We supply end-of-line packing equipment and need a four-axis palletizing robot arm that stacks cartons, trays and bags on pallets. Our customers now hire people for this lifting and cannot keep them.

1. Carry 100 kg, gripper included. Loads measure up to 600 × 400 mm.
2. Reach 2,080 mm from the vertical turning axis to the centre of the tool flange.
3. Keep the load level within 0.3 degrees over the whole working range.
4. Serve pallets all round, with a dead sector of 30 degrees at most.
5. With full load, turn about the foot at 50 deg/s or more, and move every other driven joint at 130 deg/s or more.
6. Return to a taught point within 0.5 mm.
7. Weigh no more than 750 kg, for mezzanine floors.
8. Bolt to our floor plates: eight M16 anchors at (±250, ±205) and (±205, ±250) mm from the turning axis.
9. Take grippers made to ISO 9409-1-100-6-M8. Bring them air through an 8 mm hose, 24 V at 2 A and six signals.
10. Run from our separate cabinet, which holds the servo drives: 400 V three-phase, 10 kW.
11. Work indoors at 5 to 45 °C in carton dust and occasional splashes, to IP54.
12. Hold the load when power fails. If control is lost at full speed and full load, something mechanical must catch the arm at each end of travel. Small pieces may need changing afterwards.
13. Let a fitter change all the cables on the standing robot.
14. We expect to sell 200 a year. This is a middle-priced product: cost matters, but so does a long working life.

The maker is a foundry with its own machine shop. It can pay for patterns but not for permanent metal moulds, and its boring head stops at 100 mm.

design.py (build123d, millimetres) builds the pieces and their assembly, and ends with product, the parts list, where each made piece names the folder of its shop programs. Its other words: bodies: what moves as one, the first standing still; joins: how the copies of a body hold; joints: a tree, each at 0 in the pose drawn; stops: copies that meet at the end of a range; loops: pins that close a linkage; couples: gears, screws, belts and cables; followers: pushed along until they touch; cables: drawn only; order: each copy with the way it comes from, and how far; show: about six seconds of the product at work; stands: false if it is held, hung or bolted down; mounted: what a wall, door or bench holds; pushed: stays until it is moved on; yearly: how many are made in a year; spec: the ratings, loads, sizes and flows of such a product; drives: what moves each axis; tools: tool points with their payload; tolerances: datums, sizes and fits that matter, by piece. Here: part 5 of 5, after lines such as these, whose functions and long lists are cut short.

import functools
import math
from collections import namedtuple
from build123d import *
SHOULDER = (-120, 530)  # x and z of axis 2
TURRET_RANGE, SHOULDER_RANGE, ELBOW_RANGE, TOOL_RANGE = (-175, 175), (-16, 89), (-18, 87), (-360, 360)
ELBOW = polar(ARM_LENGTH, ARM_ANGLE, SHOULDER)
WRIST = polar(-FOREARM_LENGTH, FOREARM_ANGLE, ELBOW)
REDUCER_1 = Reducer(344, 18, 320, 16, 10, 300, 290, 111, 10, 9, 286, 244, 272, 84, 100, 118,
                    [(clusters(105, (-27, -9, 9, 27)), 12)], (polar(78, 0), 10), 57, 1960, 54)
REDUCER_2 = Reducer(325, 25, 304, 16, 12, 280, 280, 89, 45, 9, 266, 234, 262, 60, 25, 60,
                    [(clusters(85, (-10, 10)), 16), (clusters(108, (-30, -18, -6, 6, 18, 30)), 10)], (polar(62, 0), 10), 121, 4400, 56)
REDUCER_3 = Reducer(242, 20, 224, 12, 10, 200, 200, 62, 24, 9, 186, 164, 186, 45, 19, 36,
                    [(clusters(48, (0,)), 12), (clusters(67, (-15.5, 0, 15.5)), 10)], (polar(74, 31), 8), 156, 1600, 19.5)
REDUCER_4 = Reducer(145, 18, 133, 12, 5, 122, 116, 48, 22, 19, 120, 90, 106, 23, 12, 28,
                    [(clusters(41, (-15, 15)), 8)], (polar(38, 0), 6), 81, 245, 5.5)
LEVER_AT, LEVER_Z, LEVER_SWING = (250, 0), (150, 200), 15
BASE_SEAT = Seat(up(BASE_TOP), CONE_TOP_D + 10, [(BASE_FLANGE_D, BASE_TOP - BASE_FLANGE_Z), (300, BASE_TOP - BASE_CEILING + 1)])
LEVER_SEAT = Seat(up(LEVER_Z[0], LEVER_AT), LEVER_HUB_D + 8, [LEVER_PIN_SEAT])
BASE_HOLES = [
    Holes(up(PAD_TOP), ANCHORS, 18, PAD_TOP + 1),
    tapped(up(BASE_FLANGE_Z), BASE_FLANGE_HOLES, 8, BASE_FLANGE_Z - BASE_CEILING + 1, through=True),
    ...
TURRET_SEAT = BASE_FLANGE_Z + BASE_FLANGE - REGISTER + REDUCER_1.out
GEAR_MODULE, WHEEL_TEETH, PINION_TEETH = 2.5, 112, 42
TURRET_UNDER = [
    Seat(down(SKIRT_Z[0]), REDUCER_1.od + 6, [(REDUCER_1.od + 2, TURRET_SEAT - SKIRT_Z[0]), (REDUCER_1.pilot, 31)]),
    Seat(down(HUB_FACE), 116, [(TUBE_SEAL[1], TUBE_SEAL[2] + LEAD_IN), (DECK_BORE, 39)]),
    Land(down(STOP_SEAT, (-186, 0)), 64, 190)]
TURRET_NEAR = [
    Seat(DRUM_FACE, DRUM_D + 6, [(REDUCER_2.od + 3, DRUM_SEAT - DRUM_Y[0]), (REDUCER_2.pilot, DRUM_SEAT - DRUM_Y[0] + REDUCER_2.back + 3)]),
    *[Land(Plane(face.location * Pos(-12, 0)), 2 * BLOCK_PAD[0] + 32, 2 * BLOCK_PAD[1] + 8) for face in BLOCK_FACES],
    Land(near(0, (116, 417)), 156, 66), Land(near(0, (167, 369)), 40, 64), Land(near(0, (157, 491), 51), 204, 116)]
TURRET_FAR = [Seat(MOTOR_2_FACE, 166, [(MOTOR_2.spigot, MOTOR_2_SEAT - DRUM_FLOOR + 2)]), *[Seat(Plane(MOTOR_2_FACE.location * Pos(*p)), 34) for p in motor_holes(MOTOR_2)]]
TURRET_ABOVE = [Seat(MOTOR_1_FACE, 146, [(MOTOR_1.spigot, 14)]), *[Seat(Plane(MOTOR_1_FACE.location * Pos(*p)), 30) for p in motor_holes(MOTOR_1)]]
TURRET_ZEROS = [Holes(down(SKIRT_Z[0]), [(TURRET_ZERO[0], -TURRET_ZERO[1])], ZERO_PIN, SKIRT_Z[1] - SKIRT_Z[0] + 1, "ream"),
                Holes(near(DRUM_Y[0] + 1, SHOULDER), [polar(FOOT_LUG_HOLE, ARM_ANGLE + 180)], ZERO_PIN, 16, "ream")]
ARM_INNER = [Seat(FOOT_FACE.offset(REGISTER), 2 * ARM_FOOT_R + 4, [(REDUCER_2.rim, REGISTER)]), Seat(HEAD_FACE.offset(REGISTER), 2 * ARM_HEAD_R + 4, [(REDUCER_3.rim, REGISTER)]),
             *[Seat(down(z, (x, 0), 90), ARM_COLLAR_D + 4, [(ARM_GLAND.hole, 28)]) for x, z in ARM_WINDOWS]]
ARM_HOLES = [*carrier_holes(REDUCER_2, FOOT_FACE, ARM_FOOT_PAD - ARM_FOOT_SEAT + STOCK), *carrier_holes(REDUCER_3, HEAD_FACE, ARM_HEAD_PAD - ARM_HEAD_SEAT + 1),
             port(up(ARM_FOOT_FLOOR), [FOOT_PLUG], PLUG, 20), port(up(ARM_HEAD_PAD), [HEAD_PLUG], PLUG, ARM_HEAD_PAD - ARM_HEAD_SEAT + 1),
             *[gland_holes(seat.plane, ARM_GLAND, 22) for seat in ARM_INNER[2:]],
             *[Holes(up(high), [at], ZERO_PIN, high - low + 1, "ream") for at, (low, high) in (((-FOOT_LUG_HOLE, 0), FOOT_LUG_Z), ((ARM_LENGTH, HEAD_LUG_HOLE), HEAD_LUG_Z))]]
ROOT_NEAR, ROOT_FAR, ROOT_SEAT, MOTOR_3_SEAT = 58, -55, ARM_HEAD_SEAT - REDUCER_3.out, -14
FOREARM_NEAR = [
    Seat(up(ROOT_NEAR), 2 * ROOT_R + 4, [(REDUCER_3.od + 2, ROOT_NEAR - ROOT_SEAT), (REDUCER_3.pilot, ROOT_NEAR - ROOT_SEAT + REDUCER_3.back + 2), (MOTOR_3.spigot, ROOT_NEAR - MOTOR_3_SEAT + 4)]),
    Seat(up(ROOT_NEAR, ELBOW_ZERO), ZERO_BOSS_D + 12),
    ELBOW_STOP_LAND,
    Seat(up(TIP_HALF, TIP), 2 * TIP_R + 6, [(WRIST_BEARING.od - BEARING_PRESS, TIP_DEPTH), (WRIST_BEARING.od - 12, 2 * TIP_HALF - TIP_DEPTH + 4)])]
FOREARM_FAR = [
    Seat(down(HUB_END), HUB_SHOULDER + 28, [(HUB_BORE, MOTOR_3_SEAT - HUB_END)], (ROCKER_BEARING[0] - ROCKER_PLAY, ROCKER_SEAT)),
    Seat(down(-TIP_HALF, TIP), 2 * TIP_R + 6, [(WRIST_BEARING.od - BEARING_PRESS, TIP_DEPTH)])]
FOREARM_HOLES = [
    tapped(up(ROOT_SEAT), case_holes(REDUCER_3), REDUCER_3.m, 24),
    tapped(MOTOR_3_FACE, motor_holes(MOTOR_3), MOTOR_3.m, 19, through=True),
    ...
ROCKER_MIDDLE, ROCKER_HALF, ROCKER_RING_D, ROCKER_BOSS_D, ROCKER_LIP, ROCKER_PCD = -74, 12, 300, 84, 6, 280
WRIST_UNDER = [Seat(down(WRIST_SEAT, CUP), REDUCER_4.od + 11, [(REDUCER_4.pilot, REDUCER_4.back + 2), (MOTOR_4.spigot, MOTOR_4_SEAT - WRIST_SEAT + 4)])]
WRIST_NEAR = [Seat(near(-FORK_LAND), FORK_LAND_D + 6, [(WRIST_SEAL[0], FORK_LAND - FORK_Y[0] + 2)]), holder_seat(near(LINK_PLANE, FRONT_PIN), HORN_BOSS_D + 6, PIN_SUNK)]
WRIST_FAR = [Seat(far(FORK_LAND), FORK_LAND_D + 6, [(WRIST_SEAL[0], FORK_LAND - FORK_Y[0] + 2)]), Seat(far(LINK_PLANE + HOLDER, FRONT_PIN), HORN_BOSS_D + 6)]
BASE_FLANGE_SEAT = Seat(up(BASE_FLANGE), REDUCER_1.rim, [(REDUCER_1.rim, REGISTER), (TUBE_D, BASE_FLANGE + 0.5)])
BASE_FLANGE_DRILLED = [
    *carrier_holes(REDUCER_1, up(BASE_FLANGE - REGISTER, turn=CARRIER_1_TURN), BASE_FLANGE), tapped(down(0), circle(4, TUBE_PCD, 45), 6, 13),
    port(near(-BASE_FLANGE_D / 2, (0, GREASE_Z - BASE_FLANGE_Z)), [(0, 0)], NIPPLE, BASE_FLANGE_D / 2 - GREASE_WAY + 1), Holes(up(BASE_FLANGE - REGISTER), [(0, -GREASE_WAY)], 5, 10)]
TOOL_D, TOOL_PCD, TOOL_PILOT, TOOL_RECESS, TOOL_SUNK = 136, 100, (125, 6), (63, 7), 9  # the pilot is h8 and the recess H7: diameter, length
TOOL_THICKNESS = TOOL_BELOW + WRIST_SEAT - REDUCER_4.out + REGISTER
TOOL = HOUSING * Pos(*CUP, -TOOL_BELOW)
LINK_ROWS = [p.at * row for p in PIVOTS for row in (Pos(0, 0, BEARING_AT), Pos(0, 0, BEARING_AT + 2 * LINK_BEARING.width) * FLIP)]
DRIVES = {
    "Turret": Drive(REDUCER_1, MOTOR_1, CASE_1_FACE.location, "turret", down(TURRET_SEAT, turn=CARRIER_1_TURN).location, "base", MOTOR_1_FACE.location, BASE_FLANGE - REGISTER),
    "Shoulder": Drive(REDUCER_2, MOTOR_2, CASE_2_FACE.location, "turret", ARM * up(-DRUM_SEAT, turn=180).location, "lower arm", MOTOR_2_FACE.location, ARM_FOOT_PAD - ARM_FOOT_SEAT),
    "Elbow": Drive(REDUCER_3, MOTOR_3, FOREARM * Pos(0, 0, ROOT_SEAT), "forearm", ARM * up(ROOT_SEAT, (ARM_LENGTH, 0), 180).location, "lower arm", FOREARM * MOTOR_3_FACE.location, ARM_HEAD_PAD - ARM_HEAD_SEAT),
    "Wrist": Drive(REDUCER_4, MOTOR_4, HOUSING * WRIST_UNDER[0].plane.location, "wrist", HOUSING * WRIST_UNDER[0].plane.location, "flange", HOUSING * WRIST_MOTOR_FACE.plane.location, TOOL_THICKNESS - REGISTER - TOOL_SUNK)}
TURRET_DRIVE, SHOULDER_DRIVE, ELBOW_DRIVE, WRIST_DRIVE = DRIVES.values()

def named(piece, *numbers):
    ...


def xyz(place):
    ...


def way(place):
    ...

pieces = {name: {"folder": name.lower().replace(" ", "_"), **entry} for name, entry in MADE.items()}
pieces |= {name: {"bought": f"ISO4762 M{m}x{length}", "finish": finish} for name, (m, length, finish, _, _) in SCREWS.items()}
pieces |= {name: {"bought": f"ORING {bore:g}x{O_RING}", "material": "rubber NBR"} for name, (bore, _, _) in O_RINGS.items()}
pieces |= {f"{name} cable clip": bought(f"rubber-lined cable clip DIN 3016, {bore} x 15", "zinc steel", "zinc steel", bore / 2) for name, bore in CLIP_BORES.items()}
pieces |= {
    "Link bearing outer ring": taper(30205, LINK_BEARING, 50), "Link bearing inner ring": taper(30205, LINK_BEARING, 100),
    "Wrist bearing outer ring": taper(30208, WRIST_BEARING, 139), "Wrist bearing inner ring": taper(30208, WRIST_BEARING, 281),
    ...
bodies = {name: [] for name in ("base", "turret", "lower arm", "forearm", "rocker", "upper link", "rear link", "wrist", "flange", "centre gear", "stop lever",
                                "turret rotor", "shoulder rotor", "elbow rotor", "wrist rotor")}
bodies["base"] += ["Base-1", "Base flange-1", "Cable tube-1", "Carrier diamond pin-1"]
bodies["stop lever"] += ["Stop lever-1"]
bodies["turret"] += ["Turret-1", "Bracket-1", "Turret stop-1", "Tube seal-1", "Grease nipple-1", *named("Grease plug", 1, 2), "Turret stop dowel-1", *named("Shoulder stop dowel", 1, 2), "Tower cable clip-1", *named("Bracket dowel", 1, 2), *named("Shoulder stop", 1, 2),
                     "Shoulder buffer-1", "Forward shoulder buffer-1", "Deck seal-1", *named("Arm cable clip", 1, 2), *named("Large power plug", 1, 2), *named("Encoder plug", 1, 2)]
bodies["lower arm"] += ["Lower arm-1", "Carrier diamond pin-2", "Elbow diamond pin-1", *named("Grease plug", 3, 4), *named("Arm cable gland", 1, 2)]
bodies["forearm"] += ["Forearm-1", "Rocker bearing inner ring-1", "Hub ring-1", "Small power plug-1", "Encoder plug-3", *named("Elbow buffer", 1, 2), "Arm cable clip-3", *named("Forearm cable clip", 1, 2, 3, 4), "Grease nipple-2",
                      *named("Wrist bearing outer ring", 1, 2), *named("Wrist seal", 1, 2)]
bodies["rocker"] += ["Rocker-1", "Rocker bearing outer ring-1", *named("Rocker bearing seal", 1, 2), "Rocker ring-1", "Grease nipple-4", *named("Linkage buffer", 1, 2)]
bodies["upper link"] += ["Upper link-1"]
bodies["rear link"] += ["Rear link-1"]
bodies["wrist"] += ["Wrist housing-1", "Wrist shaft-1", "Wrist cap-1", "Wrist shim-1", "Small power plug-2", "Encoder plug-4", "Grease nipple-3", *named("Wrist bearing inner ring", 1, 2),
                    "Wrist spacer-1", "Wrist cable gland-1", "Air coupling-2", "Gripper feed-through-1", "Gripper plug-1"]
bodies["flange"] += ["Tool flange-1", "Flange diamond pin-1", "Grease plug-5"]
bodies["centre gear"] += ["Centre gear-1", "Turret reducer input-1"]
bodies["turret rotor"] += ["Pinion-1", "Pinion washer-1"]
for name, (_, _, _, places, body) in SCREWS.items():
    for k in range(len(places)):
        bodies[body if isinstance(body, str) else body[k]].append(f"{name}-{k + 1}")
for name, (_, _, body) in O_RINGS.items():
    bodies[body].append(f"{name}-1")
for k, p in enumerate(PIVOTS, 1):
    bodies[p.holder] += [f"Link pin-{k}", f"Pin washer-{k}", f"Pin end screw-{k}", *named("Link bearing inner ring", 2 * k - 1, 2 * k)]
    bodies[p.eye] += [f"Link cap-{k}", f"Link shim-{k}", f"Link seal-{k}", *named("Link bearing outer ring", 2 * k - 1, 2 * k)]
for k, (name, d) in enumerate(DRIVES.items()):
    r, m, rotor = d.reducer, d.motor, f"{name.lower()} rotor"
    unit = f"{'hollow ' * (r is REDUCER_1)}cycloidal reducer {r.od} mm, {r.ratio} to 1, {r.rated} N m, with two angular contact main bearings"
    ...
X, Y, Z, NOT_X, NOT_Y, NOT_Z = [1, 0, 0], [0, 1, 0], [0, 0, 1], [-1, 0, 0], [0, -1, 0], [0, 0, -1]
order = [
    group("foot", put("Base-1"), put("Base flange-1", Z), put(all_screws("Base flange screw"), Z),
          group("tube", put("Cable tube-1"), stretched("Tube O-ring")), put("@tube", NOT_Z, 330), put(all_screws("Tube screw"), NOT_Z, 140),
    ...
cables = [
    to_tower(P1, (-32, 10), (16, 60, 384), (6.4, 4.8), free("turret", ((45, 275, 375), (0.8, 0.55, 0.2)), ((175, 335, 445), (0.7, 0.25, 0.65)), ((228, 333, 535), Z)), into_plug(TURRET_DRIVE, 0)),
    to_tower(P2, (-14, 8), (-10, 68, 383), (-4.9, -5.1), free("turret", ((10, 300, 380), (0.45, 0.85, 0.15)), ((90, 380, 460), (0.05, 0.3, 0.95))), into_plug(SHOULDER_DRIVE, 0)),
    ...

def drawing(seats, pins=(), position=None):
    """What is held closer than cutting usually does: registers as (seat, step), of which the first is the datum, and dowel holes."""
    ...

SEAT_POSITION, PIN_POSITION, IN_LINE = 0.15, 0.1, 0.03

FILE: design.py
tolerances = {"Base": drawing([(BASE_SEAT, 0), (LEVER_SEAT, 0)], BASE_HOLES),
              "Base flange": drawing([(BASE_FLANGE_SEAT, 0)], BASE_FLANGE_DRILLED), "Lower arm": drawing([(ARM_INNER[0], 0), (ARM_INNER[1], 0)], ARM_HOLES),
              "Turret": drawing([(TURRET_UNDER[0], 1), (TURRET_ABOVE[0], 0), (TURRET_NEAR[0], 1), (TURRET_FAR[0], 0)], TURRET_ZEROS, IN_LINE),
              "Forearm": drawing([(FOREARM_NEAR[0], 1), (FOREARM_NEAR[0], 2), (FOREARM_NEAR[-1], 0), (FOREARM_FAR[1], 0)], FOREARM_HOLES, IN_LINE),
              "Wrist housing": drawing([(WRIST_UNDER[0], 0), (WRIST_UNDER[0], 1), (WRIST_NEAR[0], 0), (WRIST_FAR[0], 0)], position=IN_LINE),
              "Tool flange": {"general": "ISO 2768-mK", "datums": [[0, TOOL_PILOT[0] / 2 - 3, 0], [0, TOOL_RECESS[0] / 2, 4]],
                              "features": [{"at": [0, 0, 4], "d": TOOL_RECESS[0], "size": "H7"}, {"at": [0, TOOL_PILOT[0] / 2, 4], "size": "h8", "position": IN_LINE},
                                           {"at": [0, 0, TOOL_THICKNESS - 2], "d": REDUCER_4.rim, "size": "H7", "position": IN_LINE}, {"at": [TOOL_PCD / 2, 0, 4], "d": 8, "size": "H7", "position": PIN_POSITION}]},
              "together": [["Bracket", "Turret"]]}
at_y = lambda p, y=0: [p[0], y, p[1]]
hinge = lambda name, parent, moves, at, axis, **more: {"name": name, "type": "hinge", "on": parent, "moves": moves, "at": at, "axis": axis, **more}
drive = lambda joint, name, speed: {"joint": joint, "by": [f"{name} motor stator-1", f"{name} motor rotor-1"], "rated": DRIVES[name].reducer.rated,
                                    "peak": 2.5 * DRIVES[name].reducer.rated, "speed": speed, "brake": True}
geared = lambda follows, joint, name, ratio: {"follows": follows, "drive": joint, "ratio": ratio, "between": [f"{name} reducer input-1", f"{name} reducer carrier-1"], "unit": True}

product = {
    "name": "Four-axis palletizing robot arm, 100 kg, 2080 mm",
    "yearly": 200,
    "pieces": pieces,
    "bodies": bodies,
    "joins": [["Tube seal-1", "Turret-1", "press"], ["Carrier diamond pin-1", "Turret reducer carrier-1", "press"], ["Carrier diamond pin-2", "Shoulder reducer carrier-1", "press"],
              ["Elbow diamond pin-1", "Elbow reducer carrier-1", "press"], ["Flange diamond pin-1", "Wrist reducer carrier-1", "press"],
              *[[c, "Turret-1", "press"] for c in ("Deck seal-1", *named("Bracket dowel", 1, 2), *named("Shoulder stop dowel", 1, 2))],
              ["Wrist bearing inner ring-1", "Wrist shaft-1", "press"], ["Lever pin-1", "Base-1", "press"], ["Turret stop dowel-1", "Turret stop-1", "press"],
              *[[c, "Forearm-1", "press"] for c in named("Wrist seal", 1, 2) + named("Wrist bearing outer ring", 1, 2)],
              *[[c, host, "press"] for k, host in enumerate(("Upper link-1", "Upper link-1", "Rocker-1", "Bracket-1"), 1) for c in [f"Link seal-{k}", *named("Link bearing outer ring", 2 * k - 1, 2 * k)]]],
    # The controller also limits axes 2 and 3 together, to LINKAGE_RANGE; the rocker's ears stop the forearm just beyond it
    "joints": [hinge("turret", "base", "turret", [0, 0, TURRET_SEAT - 40], Z, range=TURRET_RANGE),
               hinge("shoulder", "turret", "lower arm", at_y(SHOULDER), NOT_Y, range=SHOULDER_RANGE, after={"elbow": 30}),
               hinge("elbow", "lower arm", "forearm", at_y(ELBOW, -ROOT_SEAT), Y, range=ELBOW_RANGE, after={"shoulder": 30}),
               hinge("wrist pitch", "forearm", "wrist", at_y(WRIST), Y),
               hinge("flange", "wrist", "flange", xyz(WRIST_DRIVE.case), Z, range=TOOL_RANGE),
               hinge("rocker", "forearm", "rocker", at_y(ELBOW, -ROCKER_MIDDLE), Y),
               hinge("upper link", "rocker", "upper link", xyz(LINK_ROWS[0]), Y),
               hinge("rear link", "turret", "rear link", xyz(LINK_ROWS[6]), Y),
               hinge("stop lever", "base", "stop lever", [*LEVER_AT, sum(LEVER_Z) / 2], Z, range=(-LEVER_SWING, LEVER_SWING), holds_by="load"),
               hinge("centre gear", "turret", "centre gear", [0, 0, TURRET_SEAT - 40], Z),
               *[hinge(f"{name.lower()} rotor", d.case_body, f"{name.lower()} rotor", xyz(d.motor_at * Pos(0, 0, d.motor.length / 2)), way(d.motor_at)) for name, d in DRIVES.items()]],
    "stops": [{"joint": "stop lever", "at": way_ * LEVER_SWING, "between": ["Stop lever-1", f"Base buffer-{k}"]} for k, way_ in ((1, -1), (2, 1))],
    "followers": [{"joint": "stop lever", "between": ["Stop lever-1", "Turret stop-1"], "pushed": True}],
    "loops": [{"between": ["rear link", "rocker"], "at": xyz(LINK_ROWS[4]), "axis": Y}, {"between": ["upper link", "wrist"], "at": xyz(LINK_ROWS[2]), "axis": Y}],
    "couples": [geared("centre gear", "turret", "Turret", -REDUCER_1.ratio),
                {"follows": "turret rotor", "drive": "centre gear", "ratio": -WHEEL_TEETH / PINION_TEETH, "between": ["Pinion-1", "Centre gear-1"]},
                geared("shoulder rotor", "shoulder", "Shoulder", -REDUCER_2.ratio), geared("elbow rotor", "elbow", "Elbow", -REDUCER_3.ratio), geared("wrist rotor", "flange", "Wrist", REDUCER_4.ratio)],
    "drives": [drive("turret", "Turret", 60), drive("shoulder", "Shoulder", 148), drive("elbow", "Elbow", 148), drive("flange", "Wrist", 148)],
    "tools": [{"on": "Tool flange-1", "at": xyz(TOOL), "payload_kg": 100}],
    "tolerances": tolerances,
    "cables": cables,
    "order": order,
    "show": [{"move": {"turret": -50, "shoulder": 45, "elbow": 22}, "seconds": 1.5}, {"move": {"shoulder": 12, "elbow": 32}, "seconds": 1},
             {"move": {"turret": 50, "flange": 180}, "seconds": 1.8}, {"move": {"shoulder": 68, "elbow": 76}, "seconds": 1.2},
             {"move": {"turret": 0, "shoulder": 0, "elbow": 0, "flange": 0}, "seconds": 1.5}],
    "stands": False,
    "mounted": ["Base-1"],
    "spec": {"grams": 640000, "volts": 400, "watts": 10000, "celsius": [5, 45], "mates": [["Tool flange-1", "PCD 100"]]}}
